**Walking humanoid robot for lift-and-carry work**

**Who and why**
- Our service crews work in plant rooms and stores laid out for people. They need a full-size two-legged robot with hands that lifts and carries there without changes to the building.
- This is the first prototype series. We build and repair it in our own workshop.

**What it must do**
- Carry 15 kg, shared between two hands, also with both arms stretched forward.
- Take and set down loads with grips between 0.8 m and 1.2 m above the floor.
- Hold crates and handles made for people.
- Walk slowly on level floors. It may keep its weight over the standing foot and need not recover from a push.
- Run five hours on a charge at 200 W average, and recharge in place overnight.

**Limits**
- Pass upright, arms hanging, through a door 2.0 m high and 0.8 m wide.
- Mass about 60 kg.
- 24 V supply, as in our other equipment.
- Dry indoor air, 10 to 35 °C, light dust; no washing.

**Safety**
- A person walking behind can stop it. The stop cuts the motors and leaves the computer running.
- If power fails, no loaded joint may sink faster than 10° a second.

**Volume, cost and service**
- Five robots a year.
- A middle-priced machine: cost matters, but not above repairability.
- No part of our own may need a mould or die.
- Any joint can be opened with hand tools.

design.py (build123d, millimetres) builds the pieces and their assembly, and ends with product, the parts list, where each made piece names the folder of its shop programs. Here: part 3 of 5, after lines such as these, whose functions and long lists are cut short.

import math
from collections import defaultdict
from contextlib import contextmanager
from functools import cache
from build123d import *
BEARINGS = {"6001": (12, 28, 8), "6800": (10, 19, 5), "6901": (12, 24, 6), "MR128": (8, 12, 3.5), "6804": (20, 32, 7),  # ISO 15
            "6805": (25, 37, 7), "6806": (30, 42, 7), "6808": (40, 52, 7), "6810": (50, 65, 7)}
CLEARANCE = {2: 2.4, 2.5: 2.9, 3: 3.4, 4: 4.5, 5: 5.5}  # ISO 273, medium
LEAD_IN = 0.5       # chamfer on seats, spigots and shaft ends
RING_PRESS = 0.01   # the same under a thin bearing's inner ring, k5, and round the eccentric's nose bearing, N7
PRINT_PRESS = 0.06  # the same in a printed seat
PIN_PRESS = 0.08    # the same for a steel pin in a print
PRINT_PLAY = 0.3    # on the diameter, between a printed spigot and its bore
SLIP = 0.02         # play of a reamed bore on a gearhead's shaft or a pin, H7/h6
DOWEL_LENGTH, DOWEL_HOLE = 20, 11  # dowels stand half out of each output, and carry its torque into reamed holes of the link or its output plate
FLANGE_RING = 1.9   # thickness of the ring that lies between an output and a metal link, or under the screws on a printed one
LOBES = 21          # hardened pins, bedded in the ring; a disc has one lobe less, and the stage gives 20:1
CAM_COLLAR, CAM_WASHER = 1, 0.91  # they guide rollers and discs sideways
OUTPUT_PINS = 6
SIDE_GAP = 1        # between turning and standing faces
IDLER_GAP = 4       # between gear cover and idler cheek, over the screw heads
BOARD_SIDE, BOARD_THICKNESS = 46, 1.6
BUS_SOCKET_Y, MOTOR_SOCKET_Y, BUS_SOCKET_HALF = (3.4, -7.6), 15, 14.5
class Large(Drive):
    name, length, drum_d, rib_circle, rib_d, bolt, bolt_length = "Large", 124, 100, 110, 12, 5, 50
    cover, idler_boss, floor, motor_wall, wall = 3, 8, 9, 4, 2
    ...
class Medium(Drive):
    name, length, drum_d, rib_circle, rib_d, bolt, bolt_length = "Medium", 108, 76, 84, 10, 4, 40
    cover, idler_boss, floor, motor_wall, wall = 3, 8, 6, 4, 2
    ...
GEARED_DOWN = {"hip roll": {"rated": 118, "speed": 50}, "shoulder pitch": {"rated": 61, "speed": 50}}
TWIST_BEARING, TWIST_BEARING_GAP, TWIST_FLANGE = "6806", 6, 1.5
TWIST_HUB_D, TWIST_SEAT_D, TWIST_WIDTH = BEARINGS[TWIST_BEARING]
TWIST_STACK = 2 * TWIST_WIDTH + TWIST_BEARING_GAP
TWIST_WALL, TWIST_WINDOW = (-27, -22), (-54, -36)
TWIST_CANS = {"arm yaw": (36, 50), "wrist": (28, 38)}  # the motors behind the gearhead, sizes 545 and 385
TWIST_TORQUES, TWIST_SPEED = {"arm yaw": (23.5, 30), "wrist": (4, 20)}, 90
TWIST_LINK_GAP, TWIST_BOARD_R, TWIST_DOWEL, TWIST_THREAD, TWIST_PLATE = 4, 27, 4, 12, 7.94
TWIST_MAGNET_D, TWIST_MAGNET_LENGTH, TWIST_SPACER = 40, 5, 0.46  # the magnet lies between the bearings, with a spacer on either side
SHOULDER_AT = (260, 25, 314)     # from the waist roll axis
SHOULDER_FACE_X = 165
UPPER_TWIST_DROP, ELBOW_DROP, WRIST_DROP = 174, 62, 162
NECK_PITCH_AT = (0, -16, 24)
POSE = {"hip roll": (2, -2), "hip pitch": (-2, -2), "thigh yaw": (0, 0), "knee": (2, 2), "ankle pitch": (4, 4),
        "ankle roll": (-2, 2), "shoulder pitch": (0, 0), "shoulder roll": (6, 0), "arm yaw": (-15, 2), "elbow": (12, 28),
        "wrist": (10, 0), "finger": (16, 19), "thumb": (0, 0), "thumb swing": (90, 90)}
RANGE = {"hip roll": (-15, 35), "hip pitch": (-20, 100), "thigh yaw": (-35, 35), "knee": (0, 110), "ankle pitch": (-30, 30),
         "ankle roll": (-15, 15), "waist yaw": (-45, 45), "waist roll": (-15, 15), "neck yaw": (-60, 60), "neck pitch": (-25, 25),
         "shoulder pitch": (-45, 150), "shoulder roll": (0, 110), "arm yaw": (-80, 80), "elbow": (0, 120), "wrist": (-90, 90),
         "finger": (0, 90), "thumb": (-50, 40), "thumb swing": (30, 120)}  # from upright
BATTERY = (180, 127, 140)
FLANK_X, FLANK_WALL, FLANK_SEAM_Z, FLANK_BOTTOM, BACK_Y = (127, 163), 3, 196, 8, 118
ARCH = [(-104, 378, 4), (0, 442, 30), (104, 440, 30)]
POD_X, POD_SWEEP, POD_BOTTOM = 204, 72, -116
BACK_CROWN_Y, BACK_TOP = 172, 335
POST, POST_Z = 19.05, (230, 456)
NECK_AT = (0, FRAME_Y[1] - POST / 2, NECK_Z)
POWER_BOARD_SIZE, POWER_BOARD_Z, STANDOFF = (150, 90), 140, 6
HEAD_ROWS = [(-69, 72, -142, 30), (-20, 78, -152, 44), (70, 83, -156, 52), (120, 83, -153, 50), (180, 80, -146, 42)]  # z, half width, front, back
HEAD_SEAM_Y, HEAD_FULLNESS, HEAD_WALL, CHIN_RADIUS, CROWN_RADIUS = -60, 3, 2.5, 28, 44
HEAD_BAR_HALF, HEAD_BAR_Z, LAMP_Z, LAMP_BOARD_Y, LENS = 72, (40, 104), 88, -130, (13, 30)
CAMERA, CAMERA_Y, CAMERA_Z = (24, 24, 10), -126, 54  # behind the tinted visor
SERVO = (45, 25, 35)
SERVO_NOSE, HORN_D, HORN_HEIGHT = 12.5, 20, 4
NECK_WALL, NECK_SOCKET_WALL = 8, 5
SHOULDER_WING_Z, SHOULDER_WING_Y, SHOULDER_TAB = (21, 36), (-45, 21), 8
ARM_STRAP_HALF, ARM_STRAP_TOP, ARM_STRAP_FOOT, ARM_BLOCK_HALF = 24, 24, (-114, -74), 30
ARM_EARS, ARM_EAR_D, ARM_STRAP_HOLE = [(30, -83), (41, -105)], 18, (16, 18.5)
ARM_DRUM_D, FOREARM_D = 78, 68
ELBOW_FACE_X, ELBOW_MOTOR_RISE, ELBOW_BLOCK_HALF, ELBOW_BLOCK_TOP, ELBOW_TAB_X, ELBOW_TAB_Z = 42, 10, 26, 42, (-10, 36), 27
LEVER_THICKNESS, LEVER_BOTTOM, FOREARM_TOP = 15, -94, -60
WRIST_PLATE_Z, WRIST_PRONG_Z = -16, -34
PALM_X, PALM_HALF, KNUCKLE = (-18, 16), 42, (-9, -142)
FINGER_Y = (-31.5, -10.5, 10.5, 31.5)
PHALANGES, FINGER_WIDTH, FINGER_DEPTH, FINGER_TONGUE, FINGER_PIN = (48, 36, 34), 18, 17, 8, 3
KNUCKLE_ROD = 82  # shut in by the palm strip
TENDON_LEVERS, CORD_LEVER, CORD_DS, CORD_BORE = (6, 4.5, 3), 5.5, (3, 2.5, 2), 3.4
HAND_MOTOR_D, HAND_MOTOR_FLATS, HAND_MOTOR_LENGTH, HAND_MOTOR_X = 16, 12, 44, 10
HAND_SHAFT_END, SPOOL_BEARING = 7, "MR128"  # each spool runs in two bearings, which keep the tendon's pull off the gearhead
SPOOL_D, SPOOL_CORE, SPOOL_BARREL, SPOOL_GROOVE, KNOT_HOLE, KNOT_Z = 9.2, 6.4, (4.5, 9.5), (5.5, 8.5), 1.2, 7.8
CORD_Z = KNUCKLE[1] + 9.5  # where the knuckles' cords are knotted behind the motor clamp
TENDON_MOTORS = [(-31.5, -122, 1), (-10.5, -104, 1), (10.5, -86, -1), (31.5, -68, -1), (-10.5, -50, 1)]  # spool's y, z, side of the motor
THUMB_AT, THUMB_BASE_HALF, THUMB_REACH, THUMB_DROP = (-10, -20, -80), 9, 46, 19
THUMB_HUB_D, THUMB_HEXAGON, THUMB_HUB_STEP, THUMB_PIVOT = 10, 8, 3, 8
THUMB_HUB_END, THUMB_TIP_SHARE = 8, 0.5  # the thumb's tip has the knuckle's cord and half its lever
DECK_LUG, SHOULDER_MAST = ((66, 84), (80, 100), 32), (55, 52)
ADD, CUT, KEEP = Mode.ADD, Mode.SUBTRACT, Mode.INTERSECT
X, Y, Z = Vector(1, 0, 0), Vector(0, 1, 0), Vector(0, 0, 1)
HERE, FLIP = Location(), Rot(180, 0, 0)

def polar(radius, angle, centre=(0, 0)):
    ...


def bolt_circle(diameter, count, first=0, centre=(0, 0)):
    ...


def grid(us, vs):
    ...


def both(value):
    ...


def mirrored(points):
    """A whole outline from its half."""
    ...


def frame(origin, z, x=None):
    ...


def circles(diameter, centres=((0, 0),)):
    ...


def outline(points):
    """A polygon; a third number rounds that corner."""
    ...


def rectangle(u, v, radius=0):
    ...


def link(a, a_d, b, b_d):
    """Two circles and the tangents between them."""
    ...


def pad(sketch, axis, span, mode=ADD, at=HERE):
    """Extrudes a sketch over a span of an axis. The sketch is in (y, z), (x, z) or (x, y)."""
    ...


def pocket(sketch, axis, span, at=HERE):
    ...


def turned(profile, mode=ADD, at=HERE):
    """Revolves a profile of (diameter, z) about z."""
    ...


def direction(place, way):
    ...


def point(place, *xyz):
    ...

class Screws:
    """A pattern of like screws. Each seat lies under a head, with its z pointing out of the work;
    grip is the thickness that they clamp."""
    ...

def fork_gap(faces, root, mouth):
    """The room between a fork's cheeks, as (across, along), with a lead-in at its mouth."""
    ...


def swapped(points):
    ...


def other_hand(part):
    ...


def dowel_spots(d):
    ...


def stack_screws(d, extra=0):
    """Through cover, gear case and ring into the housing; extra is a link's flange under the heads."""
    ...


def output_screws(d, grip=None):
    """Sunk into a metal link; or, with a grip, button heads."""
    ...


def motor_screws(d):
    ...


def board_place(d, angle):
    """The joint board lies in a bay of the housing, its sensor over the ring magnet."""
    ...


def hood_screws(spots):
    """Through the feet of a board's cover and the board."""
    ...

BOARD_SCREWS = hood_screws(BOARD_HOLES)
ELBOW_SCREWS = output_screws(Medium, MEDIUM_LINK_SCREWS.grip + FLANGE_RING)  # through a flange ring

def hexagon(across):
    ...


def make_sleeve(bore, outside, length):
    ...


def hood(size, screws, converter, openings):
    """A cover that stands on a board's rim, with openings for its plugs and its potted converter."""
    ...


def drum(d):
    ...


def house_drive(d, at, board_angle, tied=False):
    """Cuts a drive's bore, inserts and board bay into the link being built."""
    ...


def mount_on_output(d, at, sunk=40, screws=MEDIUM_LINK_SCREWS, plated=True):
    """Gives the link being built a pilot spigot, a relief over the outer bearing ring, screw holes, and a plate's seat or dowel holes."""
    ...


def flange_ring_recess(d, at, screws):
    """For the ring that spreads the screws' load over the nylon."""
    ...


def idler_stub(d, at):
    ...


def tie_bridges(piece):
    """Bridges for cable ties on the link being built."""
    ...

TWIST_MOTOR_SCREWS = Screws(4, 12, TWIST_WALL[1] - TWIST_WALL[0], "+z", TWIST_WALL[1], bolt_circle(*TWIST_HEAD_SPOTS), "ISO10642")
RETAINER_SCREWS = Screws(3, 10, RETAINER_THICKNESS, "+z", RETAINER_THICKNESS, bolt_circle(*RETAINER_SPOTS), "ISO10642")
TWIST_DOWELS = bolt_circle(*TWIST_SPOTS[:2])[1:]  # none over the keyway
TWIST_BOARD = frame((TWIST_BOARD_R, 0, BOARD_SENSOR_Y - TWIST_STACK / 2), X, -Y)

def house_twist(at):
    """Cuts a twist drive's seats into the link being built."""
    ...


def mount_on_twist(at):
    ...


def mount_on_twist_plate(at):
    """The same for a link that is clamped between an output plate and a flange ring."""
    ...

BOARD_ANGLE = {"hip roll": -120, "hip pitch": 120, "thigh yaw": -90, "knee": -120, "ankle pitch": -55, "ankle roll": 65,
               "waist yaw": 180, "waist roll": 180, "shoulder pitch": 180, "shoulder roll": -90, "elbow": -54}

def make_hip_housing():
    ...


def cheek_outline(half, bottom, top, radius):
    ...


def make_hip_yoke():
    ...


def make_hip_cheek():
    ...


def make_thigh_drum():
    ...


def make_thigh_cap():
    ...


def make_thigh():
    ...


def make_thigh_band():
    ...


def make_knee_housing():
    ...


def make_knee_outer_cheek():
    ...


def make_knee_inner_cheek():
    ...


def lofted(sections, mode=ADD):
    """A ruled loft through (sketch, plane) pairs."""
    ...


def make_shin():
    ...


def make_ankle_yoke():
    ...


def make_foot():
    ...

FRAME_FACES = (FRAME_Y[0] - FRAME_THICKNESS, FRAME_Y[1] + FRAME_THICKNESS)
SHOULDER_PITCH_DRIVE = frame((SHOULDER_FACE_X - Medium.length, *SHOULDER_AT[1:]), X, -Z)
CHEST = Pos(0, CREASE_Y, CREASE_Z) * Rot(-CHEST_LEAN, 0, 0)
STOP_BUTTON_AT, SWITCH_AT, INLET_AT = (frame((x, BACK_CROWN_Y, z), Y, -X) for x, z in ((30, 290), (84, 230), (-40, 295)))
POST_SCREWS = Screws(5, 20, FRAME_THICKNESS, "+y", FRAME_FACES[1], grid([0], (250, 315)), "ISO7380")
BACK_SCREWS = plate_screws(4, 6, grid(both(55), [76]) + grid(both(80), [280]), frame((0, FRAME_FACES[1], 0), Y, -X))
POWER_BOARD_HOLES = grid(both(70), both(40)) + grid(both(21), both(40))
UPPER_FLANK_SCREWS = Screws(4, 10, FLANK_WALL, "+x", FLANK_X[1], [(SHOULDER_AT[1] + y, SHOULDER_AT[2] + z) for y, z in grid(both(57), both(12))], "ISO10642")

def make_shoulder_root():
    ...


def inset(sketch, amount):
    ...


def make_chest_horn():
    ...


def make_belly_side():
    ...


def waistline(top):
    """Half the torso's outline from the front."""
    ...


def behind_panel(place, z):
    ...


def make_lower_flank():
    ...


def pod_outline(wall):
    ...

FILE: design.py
@cache
def make_upper_flank():
    _, y, z = SHOULDER_AT
    inner, outer = FLANK_X
    side = outline([(behind_panel(CHEST, 44)[0], FLANK_SEAM_Z), *ARCH, (BACK_Y, BACK_TOP + 10), (BACK_Y, FLANK_SEAM_Z)])
    with BuildPart() as flank:
        pad(side, "x", FLANK_X)
        pocket(inset(side, FLANK_WALL), "x", (inner, outer - FLANK_WALL))
        pocket(rectangle(both(140), (FLANK_SEAM_Z, BACK_TOP + 4)), "x", (inner, outer - FLANK_WALL))
        pad(pod_outline(0), "x", (outer, POD_X))
        pocket(pod_outline(FLANK_WALL), "x", (inner, POD_X - FLANK_WALL))
        pad(rectangle((y - 30, y + 60), (z + 74, z + 108), 12), "x", (outer, outer + 2))
        pocket(link((y, z), 98, (y, z - 34), 74), "x", (inner, outer))
        pocket(link((y, z - Medium.offset), Medium.motor_d + 6, (y + 24, z - Medium.offset + 4), 30), "x", (inner, outer + 2))
        pocket(circles(22, [(y + SHOULDER_MAST[0], z + SHOULDER_MAST[1] + 8)]), "x", (inner, outer + 2))  # the arm's bus
        UPPER_FLANK_SCREWS.clearance_holes()
    return flank.part


@cache
def make_back_cover():
    rim = outline(mirrored(waistline(BACK_TOP)))
    crown = outline(mirrored([(x - 36, 20 + 0.9 * z) for x, z in waistline(BACK_TOP)]))
    with BuildPart() as cover:
        lofted([(rim, Plane.XZ.offset(-BACK_Y)), (crown, Plane.XZ.offset(-BACK_CROWN_Y))])
        lofted([(inset(rim, 4), Plane.XZ.offset(-BACK_Y)), (inset(crown, 2), Plane.XZ.offset(FLANK_WALL - BACK_CROWN_Y))], CUT)
        pad(circles(14, [(-x, z) for x, z in BACK_SCREWS.spots]), "y", (FRAME_FACES[1], BACK_CROWN_Y - 1))
        for k in range(5):
            pocket(rectangle(both(60), (104 + 16 * k, 110 + 16 * k), 2.5), "y", (BACK_CROWN_Y - FLANK_WALL, BACK_CROWN_Y))
        for place, diameter in ((STOP_BUTTON_AT, 22.3), (SWITCH_AT, 19.3), (INLET_AT, 20.3)):  # IEC 60947-5-1 and the makers' cut-outs
            pocket(circles(diameter), "z", (-FLANK_WALL, 0), place)
        BACK_SCREWS.clearance_holes(90)
    return cover.part


@cache
def make_battery():
    width, depth, height = BATTERY
    with BuildPart() as pack:
        pad(rectangle(both(width / 2), (0, height), 4), "y", both(depth / 2))
        for x in both(14):  # XT90 load and XT60 charge sockets
            pad(rectangle((x - 11, x + 11), (30, 41), 1), "z", (height, height + 3))
    return pack.part


@cache
def make_flanged_box(size, screws, studs=()):
    """A bought unit on a mounting flange."""
    width, height, depth = size
    with BuildPart() as unit:
        pad(rectangle(both(width / 2), both(height / 2), 4), "z", (0, depth))
        pad(rectangle(*[both(max(abs(spot[k]) for spot in screws.spots) + 6) for k in (0, 1)], 3), "z", (0, screws.grip))
        pocket(circles(CLEARANCE[screws.size], screws.spots), "z", (0, screws.grip))
        if studs:
            pad(circles(5, studs), "z", (depth, depth + 8))
    return unit.part


@cache
def make_panel_unit(neck, cap, height, depth):
    """A bought button or socket, with its collar in front of the panel."""
    with BuildPart() as unit:
        turned([(0, -depth), (neck, -depth), (neck, 0), (neck + 6, 0), (neck + 6, 2), (neck, 2), (neck, height / 2),
                (cap, height / 2), (cap, height, height / 3), (0, height)])
    return unit.part


# ================================================================ neck and head
SERVO_SPOTS = grid((-SERVO_NOSE + 5, SERVO[0] - SERVO_NOSE - 5), both(8.5))
YAW_SERVO = frame(NECK_AT, Z, -Y)
PITCH_SERVO = frame((SERVO[2] / 2 + HORN_HEIGHT, 0, 0), X, Z)
SERVO_BASE = -SERVO[2] - HORN_HEIGHT
SERVO_SCREWS = Screws(3, 10, 5, "-z", SERVO_BASE - 5, SERVO_SPOTS)
SERVO_HORN_SCREWS = Screws(3, 8, 5, "+z", 5, bolt_circle(14, 4, 45))
NECK_SCREWS = Screws(4, 20, NECK_SOCKET_WALL, "+x", POST / 2 + NECK_SOCKET_WALL, [(NECK_AT[1], POST_Z[1] - 7)], "ISO7380")
VISOR_SCREWS, SKULL_SCREWS = ([Screws(2.9, 13, 5, way, side * (HEAD_BAR_HALF + 5), grid([HEAD_SEAM_Y + y], (52, 88)), "TAPPING")
                               for way, side in (("+x", 1), ("-x", -1))] for y in both(8))
LAMP_BOARD_AT = frame((0, LAMP_BOARD_Y, LAMP_Z), -Y, X)
LAMP_BOARD_SIZE = (40, 30)
LAMP_SCREWS = Screws(2.2, 6.5, BOARD_THICKNESS, "+z", BOARD_THICKNESS, grid(both(16), [0]), "TAPPING")
CAMERA_AT = frame((0, CAMERA_Y, CAMERA_Z), -Y, X)


@cache
def make_neck_post():
    with BuildPart() as post:
        pad(rectangle(both(POST / 2), both(POST / 2)), "z", POST_Z)
        pocket(circles(5, POST_SCREWS.spots), "y", both(POST))
        pocket(circles(4, [(0, NECK_SCREWS.spots[0][1])]), "x", both(POST))
    return post.part


@cache
def make_neck_base():
    y, top, half = NECK_AT[1], POST_Z[1], POST / 2 + NECK_SOCKET_WALL
    with BuildPart() as base:
        pad(rectangle(both(half), (y - 36, y + half), 3), "z", (top, NECK_AT[2] + SERVO_BASE))
        pad(rectangle(both(half), both(half), 3), "z", (top - 13, top), at=Pos(0, y))
        pocket(rectangle((-POST / 2 - 0.2, POST / 2), both(POST / 2 + 0.1)), "z", (top - 13, top), Pos(0, y))
        SERVO_SCREWS.clearance_holes(20, YAW_SERVO)
        NECK_SCREWS.clearance_holes()
    return base.part


@cache
def make_servo():
    """Bought: the horn's face is z = 0."""
    length, width, _ = SERVO
    with BuildPart() as servo:
        pad(rectangle((-SERVO_NOSE, length - SERVO_NOSE), both(width / 2), 2), "z", (SERVO_BASE, -HORN_HEIGHT))
        pocket(circles(6.1), "z", (-10, 0))
        pocket(circles(3, SERVO_SPOTS), "z", (SERVO_BASE, SERVO_BASE + 7))
    return servo.part


@cache
def make_servo_horn():
    with BuildPart() as horn:
        turned([(0, -10), (6, -10), (6, -3.5), (HORN_D, -3.5), (HORN_D, 0), (0, 0)])
        pocket(circles(3, SERVO_HORN_SCREWS.spots), "z", (-3.5, 0))
    return horn.part


@cache
def make_neck_bracket():
    _, y, z = NECK_PITCH_AT
    wall = -SERVO[2] / 2
    with BuildPart() as bracket:
        pad(rectangle((wall - NECK_WALL, 13), (y - 14, 13), 3), "z", (0, NECK_WALL))
        pad(rectangle((y - 14, y + 14), (1, z + 34), 3), "x", (wall - NECK_WALL, wall))
        SERVO_HORN_SCREWS.clearance_holes(NECK_WALL)
        SERVO_SCREWS.clearance_holes(NECK_WALL, Pos(NECK_PITCH_AT) * PITCH_SERVO)
        tie_bridges("Neck bracket")
    return bracket.part


@cache
def make_head_frame():
    face, y = PITCH_SERVO.position.X, HEAD_SEAM_Y
    with BuildPart() as carrier:
        pad(link((0, 0), 28, (y + 4, 62), 30), "x", (face, face + NECK_WALL))
        pad(rectangle(both(HEAD_BAR_HALF), HEAD_BAR_Z), "y", (y - 2, y + 2))
        for side in both(1):
            pad(rectangle((y - 14, y + 14), HEAD_BAR_Z, 4), "x", (side * (HEAD_BAR_HALF - 11), side * HEAD_BAR_HALF))
        for place in (LAMP_BOARD_AT, CAMERA_AT):
            pad(circles(8, LAMP_SCREWS.spots), "z", (place.position.Y - y, 0), at=place)
            LAMP_SCREWS.pilot_holes(place)
        pocket(rectangle(both(10), (CAMERA_Z - 6, LAMP_Z + 8), 5), "y", (y - 2, y + 2))
        SERVO_HORN_SCREWS.clearance_holes(NECK_WALL, PITCH_SERVO)
        for screws in VISOR_SCREWS + SKULL_SCREWS:
            screws.pilot_holes()
        tie_bridges("Head frame")
    return carrier.part


def head_section(z, half, depth, overlap):
    """Half a superellipse from the seam to the face or the back of the head."""
    way, power = math.copysign(1, depth), 2 / HEAD_FULLNESS
    quarter = [(half * math.cos(t) ** power, depth * math.sin(t) ** power) for t in map(math.radians, (0, 9, 25, 45, 65, 81))]
    points = [Vector(x, HEAD_SEAM_Y + y, z) for x, y in mirrored([*quarter, (0, depth)])]
    points[0], points[-1] = (p - Y * way * overlap for p in (points[0], points[-1]))
    step = (points[1] - points[0]).length
    curve = Edge.make_spline(points, [Y * way * step, Y * -way * step], parameters=list(range(len(points))), scale=False)
    return Face(Wire([curve, Edge.make_line(points[-1], points[0])]))


def head_sections(front, wall):
    """Sections through HEAD_ROWS, rounded in at the chin and the crown."""
    def smooth(z, column):
        return sum(row[column] * math.prod((z - other[0]) / (row[0] - other[0]) for other in HEAD_ROWS if other is not row) for row in HEAD_ROWS)

    chin, crown = HEAD_ROWS[0][0] + CHIN_RADIUS, HEAD_ROWS[-1][0] - CROWN_RADIUS
    levels = [(chin - v, CHIN_RADIUS - u) for u, v in (polar(CHIN_RADIUS - wall, a) for a in (84, 63, 42, 21))]
    levels += [(chin + (crown - chin) * k / 14, wall) for k in range(15)]
    levels += [(crown + v, CROWN_RADIUS - u) for u, v in (polar(CROWN_RADIUS - wall, a) for a in (17, 34, 51, 68, 85))]
    return [head_section(z, smooth(z, 1) - less, smooth(z, 2 if front else 3) - HEAD_SEAM_Y + (less if front else -less), wall / 2)
            for z, less in levels]


def head_shell(front, patterns):
    loft(head_sections(front, 0), clean=False)
    loft(head_sections(front, HEAD_WALL), clean=False, mode=CUT)
    for screws, side in zip(patterns, (1, -1)):
        pad(circles(11, screws.spots), "x", (side * HEAD_BAR_HALF, side * (HEAD_BAR_HALF + 9.5)))
        screws.clearance_holes(10)


def lens_outline(grow=0):
    width, height = (size + grow for size in LENS)
    return link((0, LAMP_Z - (height - width) / 2), width, (0, LAMP_Z + (height - width) / 2), width)


@cache
def make_visor():
    with BuildPart() as visor:
        head_shell(True, VISOR_SCREWS)
        pocket(lens_outline(0.1), "y", (HEAD_ROWS[2][2] - 5, LAMP_BOARD_Y))
    return visor.part


@cache
def make_skull():
    with BuildPart() as skull:
        head_shell(False, SKULL_SCREWS)
        pocket(rectangle(both(40), (-120, 0), 18), "y", (HEAD_SEAM_Y - 1, 70))  # opening for the neck
    return skull.part


@cache
def make_lamp_lens():
    with BuildPart() as lens:
        pad(lens_outline(), "y", (HEAD_ROWS[2][2] - 2, LAMP_BOARD_Y - 6))
        fillet(lens.edges().group_by(Axis.Y)[0], 1.5)
    return lens.part


@cache
def make_camera():
    """Bought; it looks along +z."""
    width, height, depth = CAMERA
    with BuildPart() as camera:
        add(make_board((LAMP_BOARD_SIZE[0], height), tuple(LAMP_SCREWS.spots), 2.7))
        pad(rectangle(both(width / 2), both(height / 2), 2), "z", (0, depth))
        pad(circles(14), "z", (depth, 2 * depth))
    return camera.part


@cache
def make_board(size, holes, hole_d):
    with BuildPart() as board:
        pad(rectangle(both(size[0] / 2), both(size[1] / 2), 2), "z", (0, BOARD_THICKNESS))
        pocket(circles(hole_d, holes), "z", (0, BOARD_THICKNESS))
    return board.part


def make_lamp_board():
    return make_board(LAMP_BOARD_SIZE, tuple(LAMP_SCREWS.spots), 2.7)


def make_power_board():
    return make_board(POWER_BOARD_SIZE, tuple(POWER_BOARD_HOLES), 3.2)


def make_panel_nut(neck):
    return make_sleeve(neck, neck + 6, 4)


# ================================================================ arms
ROLL_HALF = Medium.length / 2
SHOULDER_ROLL_DRIVE = frame((0, ROLL_HALF, 0), -Y, -X)
PITCH_FACE_X = SHOULDER_FACE_X - SHOULDER_AT[0]
SADDLE_FLOOR_X = PITCH_FACE_X + 13
UPPER_TWIST = frame((0, 0, -UPPER_TWIST_DROP), -Z, Y)
ELBOW_DRIVE = frame((ELBOW_FACE_X - Medium.length, 0, 0), X, (0, *polar(1, ELBOW_MOTOR_RISE)))
WRIST_TWIST = frame((0, 0, -WRIST_DROP), -Z, X)
ELBOW_CAP_FACE, WRIST_FORK_FACE = frame((0, 0, ELBOW_DROP), -Z, Y), frame((0, 0, 0), -Z, X)
SHOULDER_FACE = Pos(-Vector(SHOULDER_AT)) * SHOULDER_PITCH_DRIVE
SADDLE_SCREWS = output_screws(Medium, SADDLE_FLOOR_X - PITCH_FACE_X + FLANGE_RING)
WING_SCREWS = [Screws(5, 16, SHOULDER_TAB, way, y, grid([x], both(29)), "ISO7380")
               for way, x, y in (("-y", -46, SHOULDER_WING_Y[0] - SHOULDER_TAB), ("+y", -70, SHOULDER_WING_Y[1] + SHOULDER_TAB))]
EAR_SCREWS = [Screws(4, 16, 8, way, side * (ARM_BLOCK_HALF + 8), mirrored(ARM_EARS)) for way, side in (("-y", -1), ("+y", 1))]
ELBOW_CAP_SCREWS = [Screws(4, 16, 7, way, side * (ELBOW_BLOCK_HALF + 7), grid((-2, 28), [34]), "ISO7380")
                    for way, side in (("-y", -1), ("+y", 1))]
LEVER_SCREWS = Screws(4, 20, 12, "+x", FOREARM_D / 2 + 12, grid(both(14), (-69, -86)))


@cache
def make_shoulder_saddle():
    (low, high), (front, back), ends = SHOULDER_WING_Z, SHOULDER_WING_Y, (-38, -62)
    with BuildPart() as saddle:
        pad(rectangle((front - SHOULDER_TAB, back + SHOULDER_TAB + 2), both(high + 2), 4), "x", (PITCH_FACE_X, SADDLE_FLOOR_X))
        for side in both(1):
            for end, y in zip(ends, ((front - SHOULDER_TAB, front), (back, back + SHOULDER_TAB))):
                pad(rectangle((PITCH_FACE_X + 4, end), (side * (low + 1), side * (high + 1)), 5), "y", y)
        long, short = (fork_gap(SHOULDER_WING_Y, SADDLE_FLOOR_X, end) for end in ends)
        pocket(outline(swapped(long[:4] + short[3:])), "z", both(high + 2))
        pocket(circles(Medium.rib_circle + Medium.rib_d + 2), "y", both(ROLL_HALF))
        mount_on_output(Medium, SHOULDER_FACE, 0, SADDLE_SCREWS)
        for screws in WING_SCREWS:
            screws.clearance_holes()
    return saddle.part


@cache
def make_shoulder_housing():
    with BuildPart() as housing:
        add(SHOULDER_ROLL_DRIVE * drum(Medium))
        pad(rectangle((SADDLE_FLOOR_X, -10), both(SHOULDER_WING_Z[1]), 2), "y", SHOULDER_WING_Y)
        pocket(circles(Medium.hub_d + 5), "x", (SADDLE_FLOOR_X, SADDLE_FLOOR_X + 8))  # over the saddle's screws
        house_drive(Medium, SHOULDER_ROLL_DRIVE, BOARD_ANGLE["shoulder roll"])
        for screws in WING_SCREWS:
            screws.insert_holes()
        tie_bridges("Shoulder housing")
    return housing.part


def arm_strap(side, face, thickness):
    """A cheek of the shoulder that steps in to an eared foot."""
    (bottom, top), seat, outer = ARM_STRAP_FOOT, ARM_BLOCK_HALF, face + thickness
    profile = [(face, ARM_STRAP_TOP), (outer, ARM_STRAP_TOP, 3), (outer, -52, 30), (seat + 12, bottom), (seat, bottom), (seat, top), (face, -50)]
    pad(outline([(side * p[0], *p[1:]) for p in profile]), "x", both(ARM_STRAP_HALF))
    pad(cheek_outline(ARM_STRAP_HALF, bottom, ARM_STRAP_TOP, 7), "y", both(100), KEEP)
    for x, z in ARM_EARS:
        pad(link((-x, z), ARM_EAR_D, (x, z), ARM_EAR_D), "y", (side * seat, side * (seat + 11)))


@cache
def make_front_strap():
    with BuildPart() as strap:
        arm_strap(-1, ROLL_HALF, 14)
        mount_on_output(Medium, SHOULDER_ROLL_DRIVE)
        EAR_SCREWS[0].clearance_holes(30)
        pocket(circles(3, mirrored([ARM_STRAP_HOLE])), "y", (-ROLL_HALF - 14, -ROLL_HALF - 9))
    return strap.part


@cache
def make_rear_strap():
    with BuildPart() as strap:
        arm_strap(1, ROLL_HALF + IDLER_GAP, 12)
        idler_stub(Medium, SHOULDER_ROLL_DRIVE)
        EAR_SCREWS[1].clearance_holes(30)
        tie_bridges("Rear strap")
    return strap.part


def board_pad(at):
    pad(rectangle(both(BOARD_SIDE / 2 + 3), both(BOARD_SIDE / 2 + 3), 4), "z", (-12, 12), at=at * TWIST_BOARD)


@cache
def make_arm_drum():
    (bottom, top), foot = ARM_STRAP_FOOT, -UPPER_TWIST_DROP
    with BuildPart() as housing:
        turned([(0, foot), (ARM_DRUM_D - 10, foot), (ARM_DRUM_D, foot + 7), (ARM_DRUM_D, bottom), (0, bottom)])
        pad(rectangle(both(ARM_STRAP_HALF), (bottom, top)), "y", both(ARM_BLOCK_HALF))
        for x, z in ARM_EARS:
            pad(link((-x, z), ARM_EAR_D - 4, (x, z), ARM_EAR_D - 4), "y", both(ARM_BLOCK_HALF))
        board_pad(UPPER_TWIST * Pos(0, 0, 1))
        house_twist(UPPER_TWIST)
        for screws in EAR_SCREWS:
            screws.insert_holes()
    return housing.part


@cache
def make_elbow_cap():
    top, outer = ELBOW_DROP - TWIST_LINK_GAP, ELBOW_BLOCK_HALF + 7
    with BuildPart() as cap:
        pad(rectangle(both(ARM_DRUM_D / 2), both(outer), 6), "z", (ELBOW_BLOCK_TOP, top))
        pocket(circles(Medium.rib_circle + Medium.rib_d + 2), "x", (-ARM_DRUM_D / 2, ELBOW_TAB_X[0]))
        for side in both(1):
            pad(rectangle(ELBOW_TAB_X, (ELBOW_TAB_Z, top - 4), 4), "y", (side * ELBOW_BLOCK_HALF, side * outer))
        pocket(outline(fork_gap(both(ELBOW_BLOCK_HALF), ELBOW_BLOCK_TOP, ELBOW_TAB_Z)), "x", ELBOW_TAB_X)
        mount_on_twist_plate(ELBOW_CAP_FACE)
        for screws in ELBOW_CAP_SCREWS:
            screws.clearance_holes()
    return cap.part


@cache
def make_elbow_housing():
    span = (ELBOW_TAB_X[0] - 1, ELBOW_FACE_X - SIDE_GAP)
    with BuildPart() as housing:
        add(ELBOW_DRIVE * drum(Medium))
        pocket(rectangle(both(50), (26, 60)), "x", span)
        pad(rectangle(both(ELBOW_BLOCK_HALF), (20, ELBOW_BLOCK_TOP), 1), "x", span)
        pocket(circles(TWIST_HUB_D + 5), "z", (ELBOW_BLOCK_TOP, ELBOW_DROP))  # under the cap's flange ring and screws
        house_drive(Medium, ELBOW_DRIVE, BOARD_ANGLE["elbow"])
        for screws in ELBOW_CAP_SCREWS:
            screws.insert_holes()
    return housing.part


@cache
def make_elbow_bumper():
    rib = Medium.rib_circle / 2
    with BuildPart() as bumper:
        pad(rectangle((rib + 2.5, rib + 10), both(7), 2), "z", (0, 26))
        pocket(circles(Medium.rib_d + 0.1, [(rib, 0)]), "z", (0, 26))
    return bumper.part


@cache
def make_elbow_lever():
    flat = FOREARM_D / 2
    with BuildPart() as lever:
        pad(outline(mirrored([(24, LEVER_BOTTOM, 4), (31, 32, 26)])), "x", (ELBOW_FACE_X, ELBOW_FACE_X + LEVER_THICKNESS))
        chamfer(lever.edges().group_by(Axis.X)[-1], 1.5)
        pad(outline([(ELBOW_FACE_X, LEVER_BOTTOM), (flat, LEVER_BOTTOM), (flat, FOREARM_TOP), (4, FOREARM_TOP), (4, FOREARM_TOP + 4),
                     (ELBOW_FACE_X, FOREARM_TOP + 7)]), "y", both(21))
        pocket(circles(TWIST_CANS["wrist"][0] + 2), "z", (FOREARM_TOP, -40))
        mount_on_output(Medium, ELBOW_DRIVE, 0, ELBOW_SCREWS, plated=False)
        flange_ring_recess(Medium, ELBOW_DRIVE, ELBOW_SCREWS)
        LEVER_SCREWS.clearance_holes(15)
    return lever.part


@cache
def make_forearm():
    foot = -WRIST_DROP
    with BuildPart() as forearm:
        turned([(0, foot), (FOREARM_D, foot, 2), (FOREARM_D, FOREARM_TOP, 10), (0, FOREARM_TOP)])
        pad(rectangle((0, FOREARM_D / 2), both(21), 2), "z", (LEVER_BOTTOM, FOREARM_TOP))
        board_pad(WRIST_TWIST)
        house_twist(WRIST_TWIST)
        LEVER_SCREWS.insert_holes()
        tie_bridges("Forearm")
    return forearm.part


# ================================================================ hands
PALM_SCREWS = [Screws(4, 16, 8, way, x, grid((-2, 20), [-26])) for way, x in (("-x", PALM_X[0] - 8), ("+x", PALM_X[1] + 8))]
CLAMP_SCREWS = Screws(2.9, 13, 3, "+x", PALM_X[1] + 3, [(-35, -104), (37.5, -86), (-35, -50), (21, -131.5)], "TAPPING")
STRIP_SCREWS = Screws(2.9, 13, 4, "-y", -PALM_HALF - 4, grid([-6], (-103, -116)), "TAPPING")
HAND_BOARD_SIZE, HAND_SOCKETS, HAND_BUS_Y, HAND_CONVERTER = (60, 70), grid(both(25), (-18, 0, 18)), 28.5, (-3, -29)
HAND_BOARD_AT = frame((PALM_X[1] + 8, 0, -92), X, Y)
HAND_BOARD_SCREWS = hood_screws(grid(both(26), both(31)))
TENDON_MOTOR_AT = [frame((HAND_MOTOR_X, y + side * sum(SPOOL_GROOVE) / 2, z), Y * -side, X) for y, z, side in TENDON_MOTORS]
SWING_MOTOR_AT = frame(Vector(THUMB_AT) + Z * (THUMB_BASE_HALF + THUMB_HUB_STEP), -Z, X)
KNUCKLE_R, FORK_GAP = FINGER_DEPTH / 2, FINGER_TONGUE + 0.6


def flatted(diameter, across, sides=2):
    with BuildSketch() as sketch:
        Circle(diameter / 2)
        add(rectangle(both(across / 2) if sides == 2 else (-diameter, across - diameter / 2), both(diameter)), mode=KEEP)
    return sketch.sketch


@cache
def make_hand_motor():
    """Bought: the gearhead's face is z = 0, the shaft points to +z."""
    with BuildPart() as motor:
        pad(flatted(HAND_MOTOR_D, HAND_MOTOR_FLATS), "z", (-HAND_MOTOR_LENGTH, 0))
        pocket(circles(4.1), "z", (-8, 0))
    return motor.part


@cache
def make_hand_motor_shaft():
    with BuildPart() as shaft:
        pad(circles(4), "z", (-8, 1))
        pad(flatted(4, 3.5, 1), "z", (1, HAND_SHAFT_END))
    return shaft.part


def shaft_socket():
    return flatted(4 + SLIP, 3.5 + SLIP, 1)


@cache
def make_spool():
    (low, high), (near, far), (journal, _, width) = SPOOL_GROOVE, SPOOL_BARREL, BEARINGS[SPOOL_BEARING]
    with BuildPart() as spool:
        pad(circles(journal + RING_PRESS), "z", (near - width, far + width))
        pad(circles(SPOOL_D), "z", SPOOL_BARREL)
        turned([(SPOOL_CORE, low), (SPOOL_D, low), (SPOOL_D, high), (SPOOL_CORE, high)], CUT)
        pocket(shaft_socket(), "z", (0, far + width))
        pocket(circles(KNOT_HOLE, [(0, KNOT_Z)]), "x", (0, SPOOL_D))  # the tendon is knotted in the bore, beyond the shaft
    return spool.part


@cache
def make_thumb_hub():
    """On the swing motor's shaft: its round runs in the palm, its hexagon turns the thumb."""
    with BuildPart() as hub:
        pad(circles(THUMB_HUB_D), "z", (1, THUMB_HUB_STEP))
        pad(outline(hexagon(THUMB_HEXAGON)), "z", (THUMB_HUB_STEP, THUMB_HUB_END))
        pocket(shaft_socket(), "z", (0, THUMB_HUB_END))
    return hub.part


def fork(x, z, ys=(0,)):
    """Slots for the tongues of the next links, and the seat of their pin."""
    for y in ys:
        pocket(rectangle((x - 10, x + 10), (z - 10, z + KNUCKLE_R + 0.7)), "y", (y - FORK_GAP / 2, y + FORK_GAP / 2))
    pocket(circles(FINGER_PIN - PIN_PRESS, [(x, z)]), "y", (-PALM_HALF, KNUCKLE_ROD - PALM_HALF))


@cache
def make_palm():
    (inside, back), (x, z), (thumb_x, thumb_y, thumb_z) = PALM_X, KNUCKLE, THUMB_AT
    notch = (thumb_z - THUMB_BASE_HALF - 0.5, thumb_z + THUMB_BASE_HALF + 0.5)
    _, cradle, width = BEARINGS[SPOOL_BEARING]
    with BuildPart() as palm:
        pad(outline([(inside, WRIST_PLATE_Z), (inside, z + 12), (x - KNUCKLE_R, z - KNUCKLE_R, 8), (x + KNUCKLE_R, z - KNUCKLE_R),
                     (x + KNUCKLE_R, z + 6), (back, z + 6, 2), (back, WRIST_PLATE_Z)]), "y", both(PALM_HALF))
        pad(outline(mirrored([(PALM_HALF, z - 10), (PALM_HALF, -40, 20), (32, WRIST_PLATE_Z)])), "x", PALM_X, KEEP)
        fork(x, z, FINGER_Y)
        for place in TENDON_MOTOR_AT:
            floor = -HAND_MOTOR_FLATS / 2
            pocket(rectangle((floor, 10), both(HAND_MOTOR_D / 2 + 0.05)), "z", (-HAND_MOTOR_LENGTH - 0.1, 0), place)
            pocket(link((0, 0), cradle + 0.1, (10, 0), cradle + 0.1), "z", (0, SPOOL_BARREL[1] + width + PRINT_PLAY), place)
            pocket(rectangle((floor + 1, 10), both(5)), "z", (-80, -HAND_MOTOR_LENGTH), place)
        for y, top, _ in TENDON_MOTORS[:4]:
            pocket(rectangle((x - TENDON_LEVERS[0] - 1, back), (z + 7.5, top)), "y", (y - 1.2, y + 1.2))
        pocket(circles(CORD_BORE, grid(FINGER_Y, [CORD_Z])), "x", (x, back))
        y, top, _ = TENDON_MOTORS[4]
        pocket(rectangle((-2, back), (thumb_z - 4, top)), "y", (y - 1.2, y + 1.2))
        pocket(rectangle((inside - 9, thumb_x + 9), (-PALM_HALF - 9, thumb_y + 16), 4), "z", notch)
        pocket(flatted(HAND_MOTOR_D + 0.2, HAND_MOTOR_FLATS + 0.2), "z", (-60, 0), SWING_MOTOR_AT)
        pocket(circles(THUMB_HUB_D + PRINT_PLAY), "z", (0, 4), SWING_MOTOR_AT)
        pocket(rectangle((thumb_x - 4.5, thumb_x + 4.5), (-PALM_HALF, thumb_y)), "z", (-36, WRIST_PLATE_Z))
        slot = THUMB_PIVOT + PRINT_PLAY
        pocket(link((thumb_x, thumb_y), slot, (thumb_x, -PALM_HALF), slot), "z", (notch[0] - 5, notch[0]))
        for screws in PALM_SCREWS:
            screws.insert_holes()
        CLAMP_SCREWS.pilot_holes()
        STRIP_SCREWS.pilot_holes()
    return palm.part


@cache
def make_palm_strip():
    thumb_x, thumb_y, thumb_z = THUMB_AT
    under = thumb_z - THUMB_BASE_HALF
    with BuildPart() as strip:
        pad(outline([(-13, -64, 4), (4, -64, 4), (4, -112), (1, -116), (0, KNUCKLE[1] - 8, 6), (-15, KNUCKLE[1] - 8, 6), (-13, -112)]),
            "y", (-PALM_HALF - 7, -PALM_HALF))
        pad(rectangle((thumb_x - 3, thumb_x + 3), (-PALM_HALF, thumb_y - THUMB_PIVOT / 2 - 0.2)), "z", (under - 5.3, under - 0.7))
        STRIP_SCREWS.clearance_holes(4)
    return strip.part


@cache
def make_motor_clamp():
    back = PALM_X[1]
    with BuildPart() as clamp:
        pad(rectangle(both(PALM_HALF - 1), (KNUCKLE[1] + 6, WRIST_PRONG_Z - 4), 4), "x", (back, back + 3))
        pad(circles(7, HAND_BOARD_SCREWS.spots), "z", (-6, 0), at=HAND_BOARD_AT)
        pocket(circles(CORD_BORE, grid(FINGER_Y, [CORD_Z])), "x", (back, back + 3))
        CLAMP_SCREWS.clearance_holes()
        HAND_BOARD_SCREWS.pilot_holes(HAND_BOARD_AT)
    return clamp.part


def make_hand_board():
    return make_board(HAND_BOARD_SIZE, tuple(HAND_BOARD_SCREWS.spots), 2.7)


@cache
def make_hand_cover():
    with BuildPart() as cover:
        hood(HAND_BOARD_SIZE, HAND_BOARD_SCREWS, HAND_CONVERTER,
             [rectangle(both(BUS_SOCKET_HALF), (HAND_BUS_Y - 6, HAND_BUS_Y + 5.5), 1),
              *[rectangle((x - 4, x + 4), (y - 6, y + 6), 1) for x, y in HAND_SOCKETS]])
    return cover.part


@cache
def make_wrist_fork():
    inside, back = PALM_X
    motor_end = SWING_MOTOR_AT.position.Z + HAND_MOTOR_LENGTH
    with BuildPart() as wrist:
        pad(rectangle((inside - 12, back + 12), (WRIST_PRONG_Z, -TWIST_LINK_GAP), 3), "y", both(30))
        pocket(outline(fork_gap(PALM_X, WRIST_PLATE_Z, WRIST_PRONG_Z)), "y", both(30))
        pad(circles(8, [THUMB_AT[:2]]), "z", (motor_end, WRIST_PLATE_Z))  # holds the thumb's motor down
        mount_on_twist(WRIST_FORK_FACE)
        for screws in PALM_SCREWS:
            screws.clearance_holes(5)
        tie_bridges("Wrist fork")
    return wrist.part


@cache
def make_phalanx(index):
    """A finger link hanging from its pin; it curls toward -x. The square heel of its fork stops the next link just past straight."""
    length, r, tip = PHALANGES[index], KNUCKLE_R, index == 2
    end, lever, next_lever = -length - (0 if tip else r), TENDON_LEVERS[index], TENDON_LEVERS[min(index + 1, 2)]
    front, back = 0.4 - lever, CORD_LEVER - CORD_DS[index] / 2
    with BuildPart() as phalanx:
        pad(outline([(-r, -r - 0.5), (-r, end, 8), (r, end, 8 if tip else 0), (r, -r - 0.5)]), "y", both(FINGER_WIDTH / 2))
        pad(rectangle(both(r), both(FINGER_WIDTH / 2), 3), "z", (end, 0), KEEP)
        pad(link((0, 0), 2 * r, (0, -r), 2 * r), "y", both(FINGER_TONGUE / 2))
        pocket(rectangle(both(r), both(r + 0.5)), "y", both(CORD_BORE / 2 + 0.1))
        pad(circles(back - front, [((front + back) / 2, 0)]), "y", both(CORD_BORE / 2 + 0.1))  # pulley for tendon and return cord
        pocket(circles(FINGER_PIN + 0.2), "y", both(FINGER_TONGUE))
        pocket(outline([(-lever - 1, -r), (1 - lever, -r), (1 - next_lever, 9 - length), (-next_lever - 1, 9 - length)]), "y", both(1.2))
        pocket(circles(CORD_BORE, [(CORD_LEVER, 0)]), "z", (9 - length, -r))
        for z in range(-13, -length + 10, -6):  # grip ribs
            for side in both(1):
                pocket(rectangle(both(r), (side * (FINGER_WIDTH / 2 - 1), side * FINGER_WIDTH)), "z", (z - 1, z + 1))
        if tip:
            pocket(circles(6, [(0, -length + 11)]), "x", both(r))  # room for the knots
        else:
            pocket(rectangle(both(3.5), (-length / 2 - 6, -length / 2 + 6), 2), "x", (1.5, r))  # for the knots of two cords
            fork(0, -length)
    return phalanx.part

@cache
def make_thumb_base():
    half, r, reach = THUMB_BASE_HALF, KNUCKLE_R, THUMB_REACH
    with BuildPart() as base:
        pad(link((0, 0), 15, (reach - 4, 0), 15), "z", both(half))
        pad(rectangle((reach - r, reach + r), (-THUMB_DROP - r, half), 8), "y", both(FINGER_WIDTH / 2))
        pad(circles(THUMB_PIVOT), "z", (-half - 5, -half))
        opened = Pos(reach, 0, -THUMB_DROP) * Rot(0, RANGE["thumb"][0], 0)
        for side in both(1):  # heels that stop the open thumb
            pad(rectangle((0, r), (-r, r / 2)), "y", (side * FORK_GAP / 2, side * FINGER_WIDTH / 2), at=opened)
        fork(reach, -THUMB_DROP)
        pocket(outline(hexagon(THUMB_HEXAGON - PRINT_PRESS)), "z", (half - 6, half))
        pocket(circles(CORD_BORE + 0.2, [(0, -2)]), "x", (0, reach + r))
        pocket(rectangle((-10, 3), both(10)), "z", (-4, 0))  # the tendon comes in on the swing axis
        pocket(circles(6, [(reach - TENDON_LEVERS[0] - 1, -3)]), "y", both(2))
        for bore, x in ((2.4, -TENDON_LEVERS[0]), (CORD_BORE, CORD_LEVER)):
            pocket(circles(bore, [(reach + x, 0)]), "z", (-THUMB_DROP, -2))
    return base.part


# ================================================================ right-hand pieces
def make_shoulder_root_right():
    return other_hand(make_shoulder_root())


def make_upper_flank_right():
    return other_hand(make_upper_flank())


def make_lower_flank_right():
    return other_hand(make_lower_flank())


def make_chest_horn_right():
    return other_hand(make_chest_horn())


def make_belly_side_right():
    return other_hand(make_belly_side())


def make_hip_housing_right():
    return other_hand(make_hip_housing())


def make_hip_yoke_right():
    return other_hand(make_hip_yoke())


def make_hip_cheek_right():
    return other_hand(make_hip_cheek())


def make_thigh_drum_right():
    return other_hand(make_thigh_drum())


def make_thigh_cap_right():
    return other_hand(make_thigh_cap())


def make_thigh_right():
    return other_hand(make_thigh())


def make_thigh_band_right():
    return other_hand(make_thigh_band())


def make_knee_housing_right():
    return other_hand(make_knee_housing())


def make_knee_outer_cheek_right():
    return other_hand(make_knee_outer_cheek())


def make_knee_inner_cheek_right():
    return other_hand(make_knee_inner_cheek())


def make_shin_right():
    return other_hand(make_shin())


def make_ankle_yoke_right():
    return other_hand(make_ankle_yoke())


def make_foot_right():
    return other_hand(make_foot())


def make_shoulder_saddle_right():
    return other_hand(make_shoulder_saddle())


def make_shoulder_housing_right():
    return other_hand(make_shoulder_housing())


def make_arm_drum_right():
    return other_hand(make_arm_drum())


def make_elbow_cap_right():
    return other_hand(make_elbow_cap())


def make_elbow_housing_right():
    return other_hand(make_elbow_housing())


def make_elbow_lever_right():
    return other_hand(make_elbow_lever())


def make_forearm_right():
    return other_hand(make_forearm())


def make_wrist_fork_right():
    return other_hand(make_wrist_fork())


def make_palm_right():
    return other_hand(make_palm())


def make_palm_strip_right():
    return other_hand(make_palm_strip())


def make_motor_clamp_right():
    return other_hand(make_motor_clamp())


# ================================================================ putting it together
PLACES, BODIES = defaultdict(list), defaultdict(list)
JOINS, JOINTS, COUPLES, DRIVES, CORDS, TOOLS, HARNESSES = [], [], [], [], [], [], []
STEPS = [[]]
LINKS, STANCE, BOARDS, COVERS, MOTORS, TIED, UNITS = {}, {}, {}, {}, {}, {}, {}
DIGITS = ("index", "middle", "ring finger", "little finger", "thumb")
PHALANX_NAMES = ("Proximal phalanx", "Middle phalanx", "Fingertip")
HANDED = {"Shoulder root", "Upper flank", "Lower flank", "Chest horn", "Belly side", "Hip housing", "Hip yoke", "Hip cheek",
          "Thigh drum", "Thigh cap", "Thigh", "Thigh band", "Knee housing", "Knee outer cheek", "Knee inner cheek", "Shin", "Ankle yoke", "Foot",
          "Shoulder saddle", "Shoulder housing", "Arm drum", "Elbow cap", "Elbow housing", "Elbow lever", "Forearm", "Wrist fork",
          "Palm", "Palm strip", "Motor clamp"}
TURNED_ROUND = {*PHALANX_NAMES, "Thumb base", "Thumb hub", "Hand motor shaft", "Elbow bumper", "Ankle cheek",
                "Twist output plate"}  # serve both sides


class Body:
    """A rigid body, or a frame on it. Its place is given as on the left side; side -1 mirrors it."""

    def __init__(self, name, place, side=1):
        self.name, self.place, self.side = name, place, side

    def __mul__(self, local):
        return Body(self.name, self.place * local, self.side)

    def point(self, *xyz):
        p = point(self.place, *(xyz or (0, 0, 0)))
        return [round(v, 4) for v in (self.side * p.X, p.Y, p.Z)]

    def way(self, local):
        v = direction(self.place, local)
        return [round(c, 6) for c in (self.side * v.X, v.Y, v.Z)]

    def location(self, even="x"):
        """Where a piece lies whose mirror image is the same piece, or its other hand, reversed along that axis."""
        return frame(self.point(), self.way(Z), Vector(self.way(X)) * (self.side if even == "x" else 1))

    def unmirrored(self, even="y"):
        return Body(self.name, self.location(even))

    def put(self, piece):
        name = f"{piece} {'left' if self.side > 0 else 'right'}" if piece in HANDED else piece
        PLACES[name].append(self.location("y" if piece in TURNED_ROUND else "x"))
        copy = f"{name}-{len(PLACES[name])}"
        BODIES[self.name].append(copy)
        TIED[piece, self.side] = copy, self
        return copy

    def step(self, copies, way, travel=40, onward=None):
        """The copies come in along way, and before that along onward, if the straight way is short."""
        moves = {"path": [self.way(way * travel), self.way(onward)]} if onward else {"from": self.way(way), "travel": travel}
        STEPS[-1].append({"put": copies, **(moves if STEPS[-1] else {})})

    def fit(self, piece, way=Z, travel=40, onward=None, **joins):
        copy = self.put(piece)
        self.step([copy], way, travel, onward)
        JOINS.extend([copy, other, how] for how, other in joins.items())
        return copy

    def screw(self, *patterns, onward=None):
        # Machine screws go in with medium thread locker, which the joins don't list
        for s in patterns:
            copies = [(self * seat).put(screw_name(s.head, s.size, s.length)) for seat in s.seats]
            self.step(copies, direction(s.seats[0], Z), s.length + 12, onward)

    def inserts(self, host, *patterns):
        for s in patterns:
            copies = [(self * seat * Pos(0, 0, -s.grip)).put(f"Insert M{s.size}") for seat in s.seats]
            (self * s.seats[0]).step(copies, Z, 12)
            JOINS.extend([copy, host, "press"] for copy in copies)  # knurled and melted in

    def dowels(self, host, diameter, spots):
        copies = [(self * Pos(*spot, -DOWEL_LENGTH / 2)).put(f"Dowel {diameter}") for spot in spots]
        self.step(copies, Z)
        JOINS.extend([copy, host, "press"] for copy in copies)

    def output_plate(self, d, host):
        (self * Pos(0, 0, d.length)).fit("Output plate" if d is Large else f"{d.name} output plate", -Z, glue=host)

    def screw_through_ring(self, d, screws):
        (self * Pos(0, 0, d.length + screws.grip - FLANGE_RING)).fit(f"{d.name} flange ring", Z, 60)
        self.screw(screws)

    def hinge(self, name, axis, angle=0, limits=None):
        """The body that turns about this frame's origin, standing at angle; limits count from upright."""
        span = {"range": [limit - angle for limit in limits]} if limits else {}
        JOINTS.append({"name": name, "type": "hinge", "on": self.name, "moves": name, "at": self.point(),
                       "axis": [self.side * c for c in self.way(axis)], **span})
        STANCE[name] = angle
        LINKS[name] = Body(name, self.place * Location((0, 0, 0), axis, angle), self.side)
        return LINKS[name]

    @contextmanager
    def aside(self, name, way, travel=80, onward=None):
        """What is fitted inside this block is built on the bench, and then brought in as one."""
        STEPS.append([])
        yield
        steps = STEPS.pop()
        STEPS[-1].append({"group": name, "steps": steps})
        self.step(["@" + name], way, travel, onward)


def either_side(name):
    return name.removeprefix("left ").removeprefix("right ")


def screw_name(head, size, length):
    kind = {"ISO4762": "Cap screw M", "ISO7380": "Button screw M", "ISO10642": "Countersunk screw M", "TAPPING": "Tapping screw "}[head]
    return f"{kind}{size}x{length}"


def fit_bearing(number, at, inner_body, outer_body, way, shaft=None, seat=None):
    rings = [Body(body, at.place, at.side).put(f"Bearing {number} {which}") for which, body in (("inner", inner_body), ("outer", outer_body))]
    at.step(rings, way)
    JOINS.extend([ring, other, "press"] for ring, other in zip(rings, (shaft, seat)) if other)
    return rings


def fit_joint_board(joint, at):
    BOARDS[joint], COVERS[joint] = at.fit("Joint board", Z, 70), at.fit("Board cover", Z, 70)
    at.screw(BOARD_SCREWS)


def fit_drive(joint, d, at, housing, idler=False, bolted=True, carried_by=None):
    """Builds a cycloid drive into its housing, and returns the gear case. With carried_by, the housing is the
    joint's moving link and the carrier is bolted to that body."""
    angle = at.side * BOARD_ANGLE[either_side(joint)]
    case = at.unmirrored()
    way = turning_way(joint, case) * (-1 if carried_by else 1)
    turn, size = way * STANCE[joint], d.name
    output = Body(carried_by.name if carried_by else joint, case.place * Rot(0, 0, turn))
    rotor_turn = (1 - LOBES) * turn

    def level(body, z, x=0, y=0):
        return body * Pos(x, y, z)

    case.inserts(housing, stack_screws(d))
    with case.aside(f"{joint} sleeve", -Z, 100):
        sleeve = (case * Rot(0, 0, round(angle * LOBES / 360) * 360 / LOBES)).fit(f"{size} bearing sleeve", glue=housing)
        lobes = level(case, d.drum_z + d.sleeve_flange - d.lobe_length).fit(f"{size} ring pins", -Z, press=sleeve)
    rear = fit_bearing(d.output_bearing, level(case, d.bearing_z), output.name, case.name, -Z, seat=sleeve)
    rotor = level(case, d.ring_z).hinge(f"{joint} eccentric", Z, rotor_turn) * Pos(0, 0, -d.ring_z)
    with case.aside(f"{joint} carrier", -Z, 100):
        carrier = output.fit(f"{size} carrier")
        pin_z = d.bearing_z - LEAD_IN - d.pin_length  # shut in: the gear case lies 0.5 from their free ends
        pins = [level(output, pin_z, *spot).put(f"{size} drive pin") for spot in bolt_circle(d.pin_circle, OUTPUT_PINS)]
        case.step(pins, -Z)
        JOINS.extend([pin, carrier, "press"] for pin in pins)
        nose = fit_bearing(d.shaft_bearing, level(case, d.flange_z), rotor.name, output.name, -Z, seat=carrier)
    level(output, d.magnet_z).fit(f"{size} ring magnet", Z, 70, glue=carrier)
    fit_bearing(d.output_bearing, level(case, d.length - d.seat_width), output.name, case.name, Z, carrier, sleeve)
    level(output, d.length).dowels(carrier, d.dowel, dowel_spots(d))

    level(case, d.ring_z).fit(f"{size} ring", -Z, 60)
    discs = []
    with case.aside(f"{joint} discs", -Z):
        eccentric = rotor.fit(f"{size} eccentric")
        for letter, face in (("A", HERE), ("B", FLIP)):
            cam = level(rotor, d.middle_z) * face * Pos(0, d.throw, -(CAM_COLLAR + d.cam_width) / 2)
            disc = cam.hinge(f"{joint} disc {letter}", direction(face, Z), turn - rotor_turn)
            level(cam, -d.roller_length / 2).fit(f"{size} cam rollers", -Z)
            discs.append((disc.name, disc.fit(f"{size} disc", -Z)))
            level(cam, -d.cam_width / 2 - CAM_WASHER, 0, -d.throw).fit(f"{size} cam washer", -Z, glue=eccentric)

    shaft = level(case, d.motor_z, d.offset).hinge(f"{joint} motor", Z, (180 - rotor_turn * d.wheel_teeth) / d.pinion_teeth)
    with case.aside(f"{joint} gear case", -Z, 110):
        gear_case = case.fit(f"{size} gear case")
        fit_bearing(d.shaft_bearing, level(case, d.ring_z - d.shaft_bearing_width), rotor.name, case.name, Z, seat=gear_case)
        kind = either_side(joint).capitalize() if either_side(joint) in GEARED_DOWN else size
        motor = [level(case, d.motor_z, d.offset).put(f"{kind} motor"), shaft.put(f"{kind} motor shaft")]
        case.step(motor, Z, 60)
        case.screw(motor_screws(d))
    pinion = level(shaft, d.gear_z - d.motor_z).fit(f"{size} pinion", -Z, 20)
    wheel = level(rotor, d.gear_z).fit(f"{size} wheel", -Z, 20, press=eccentric)
    cover = case.fit(f"{size} {'idler' if idler else 'gear'} cover", -Z, 20)
    if idler:
        UNITS[joint, "idler"] = fit_bearing(d.idler_bearing, case, output.name, case.name, -Z, seat=cover)[0]
    if bolted:
        case.screw(stack_screws(d))
    fit_joint_board(joint, case * board_place(d, angle))

    MOTORS[joint] = motor[0], at, d
    JOINS.extend([[rear[0], carrier, "press"], [nose[0], eccentric, "press"]])
    # The drive pins only pass the discs' turn to the carrier; the 20:1 arises between discs and ring pins
    COUPLES.append({"follows": rotor.name, "drive": joint, "ratio": (1 - LOBES) * way, "between": [discs[0][1], pins[0]]})
    COUPLES.append({"follows": shaft.name, "drive": rotor.name, "ratio": -d.wheel_teeth / d.pinion_teeth, "between": [pinion, wheel]})
    COUPLES.extend({"follows": name, "drive": rotor.name, "ratio": LOBES / (1 - LOBES), "between": [disc, lobes]} for name, disc in discs)
    DRIVES.append({"joint": joint, "by": motor, "rated": d.rated, "peak": d.peak, "speed": d.speed, **GEARED_DOWN.get(either_side(joint), {})})
    return gear_case


def turning_way(joint, at):
    """1 if the joint's axis runs with the frame's z, else -1."""
    return round(Vector(next(j["axis"] for j in JOINTS if j["name"] == joint)).dot(Vector(at.way(Z))))


def on_output(joint, case):
    """A drive's frame as its output carries it."""
    return Body(joint, case.place * Rot(0, 0, turning_way(joint, case) * STANCE[joint]))


def fit_twist(joint, at, housing):
    case, kind = at.unmirrored(), either_side(joint)
    output, motor_at = on_output(joint, case), Pos(0, 0, TWIST_WALL[0]) * FLIP
    case.inserts(housing, RETAINER_SCREWS)
    motor = [(case * motor_at).put(f"{kind.capitalize()} motor"), (output * motor_at).put(f"{kind.capitalize()} motor shaft")]
    case.step(motor, -Z, 100)
    case.screw(TWIST_MOTOR_SCREWS)
    with case.aside(f"{joint} hub", Z):
        hub = output.fit("Twist hub")
        fit_bearing(TWIST_BEARING, case * Pos(0, 0, -TWIST_STACK), joint, case.name, Z, hub, housing)
        (output * Pos(0, 0, TWIST_WIDTH - TWIST_STACK)).fit("Twist spacer")
        (output * Pos(0, 0, -(TWIST_STACK + TWIST_MAGNET_LENGTH) / 2)).fit("Twist ring magnet", glue=hub)
        (output * Pos(0, 0, -TWIST_WIDTH - TWIST_SPACER)).fit("Twist spacer")
        fit_bearing(TWIST_BEARING, case * Pos(0, 0, -TWIST_WIDTH), joint, case.name, Z, hub, housing)
    case.fit("Twist retainer")
    case.screw(RETAINER_SCREWS)
    output.dowels(hub, TWIST_DOWEL, TWIST_DOWELS)
    fit_joint_board(joint, case * TWIST_BOARD)
    MOTORS[joint] = motor[0], at, None
    rated, peak = TWIST_TORQUES[kind]
    DRIVES.append({"joint": joint, "by": motor, "rated": rated, "peak": peak, "speed": TWIST_SPEED})


def limb_joint(parent, hand, joint, axis):
    return parent.hinge(f"{hand} {joint}", axis, POSE[joint][hand == "right"], RANGE[joint])
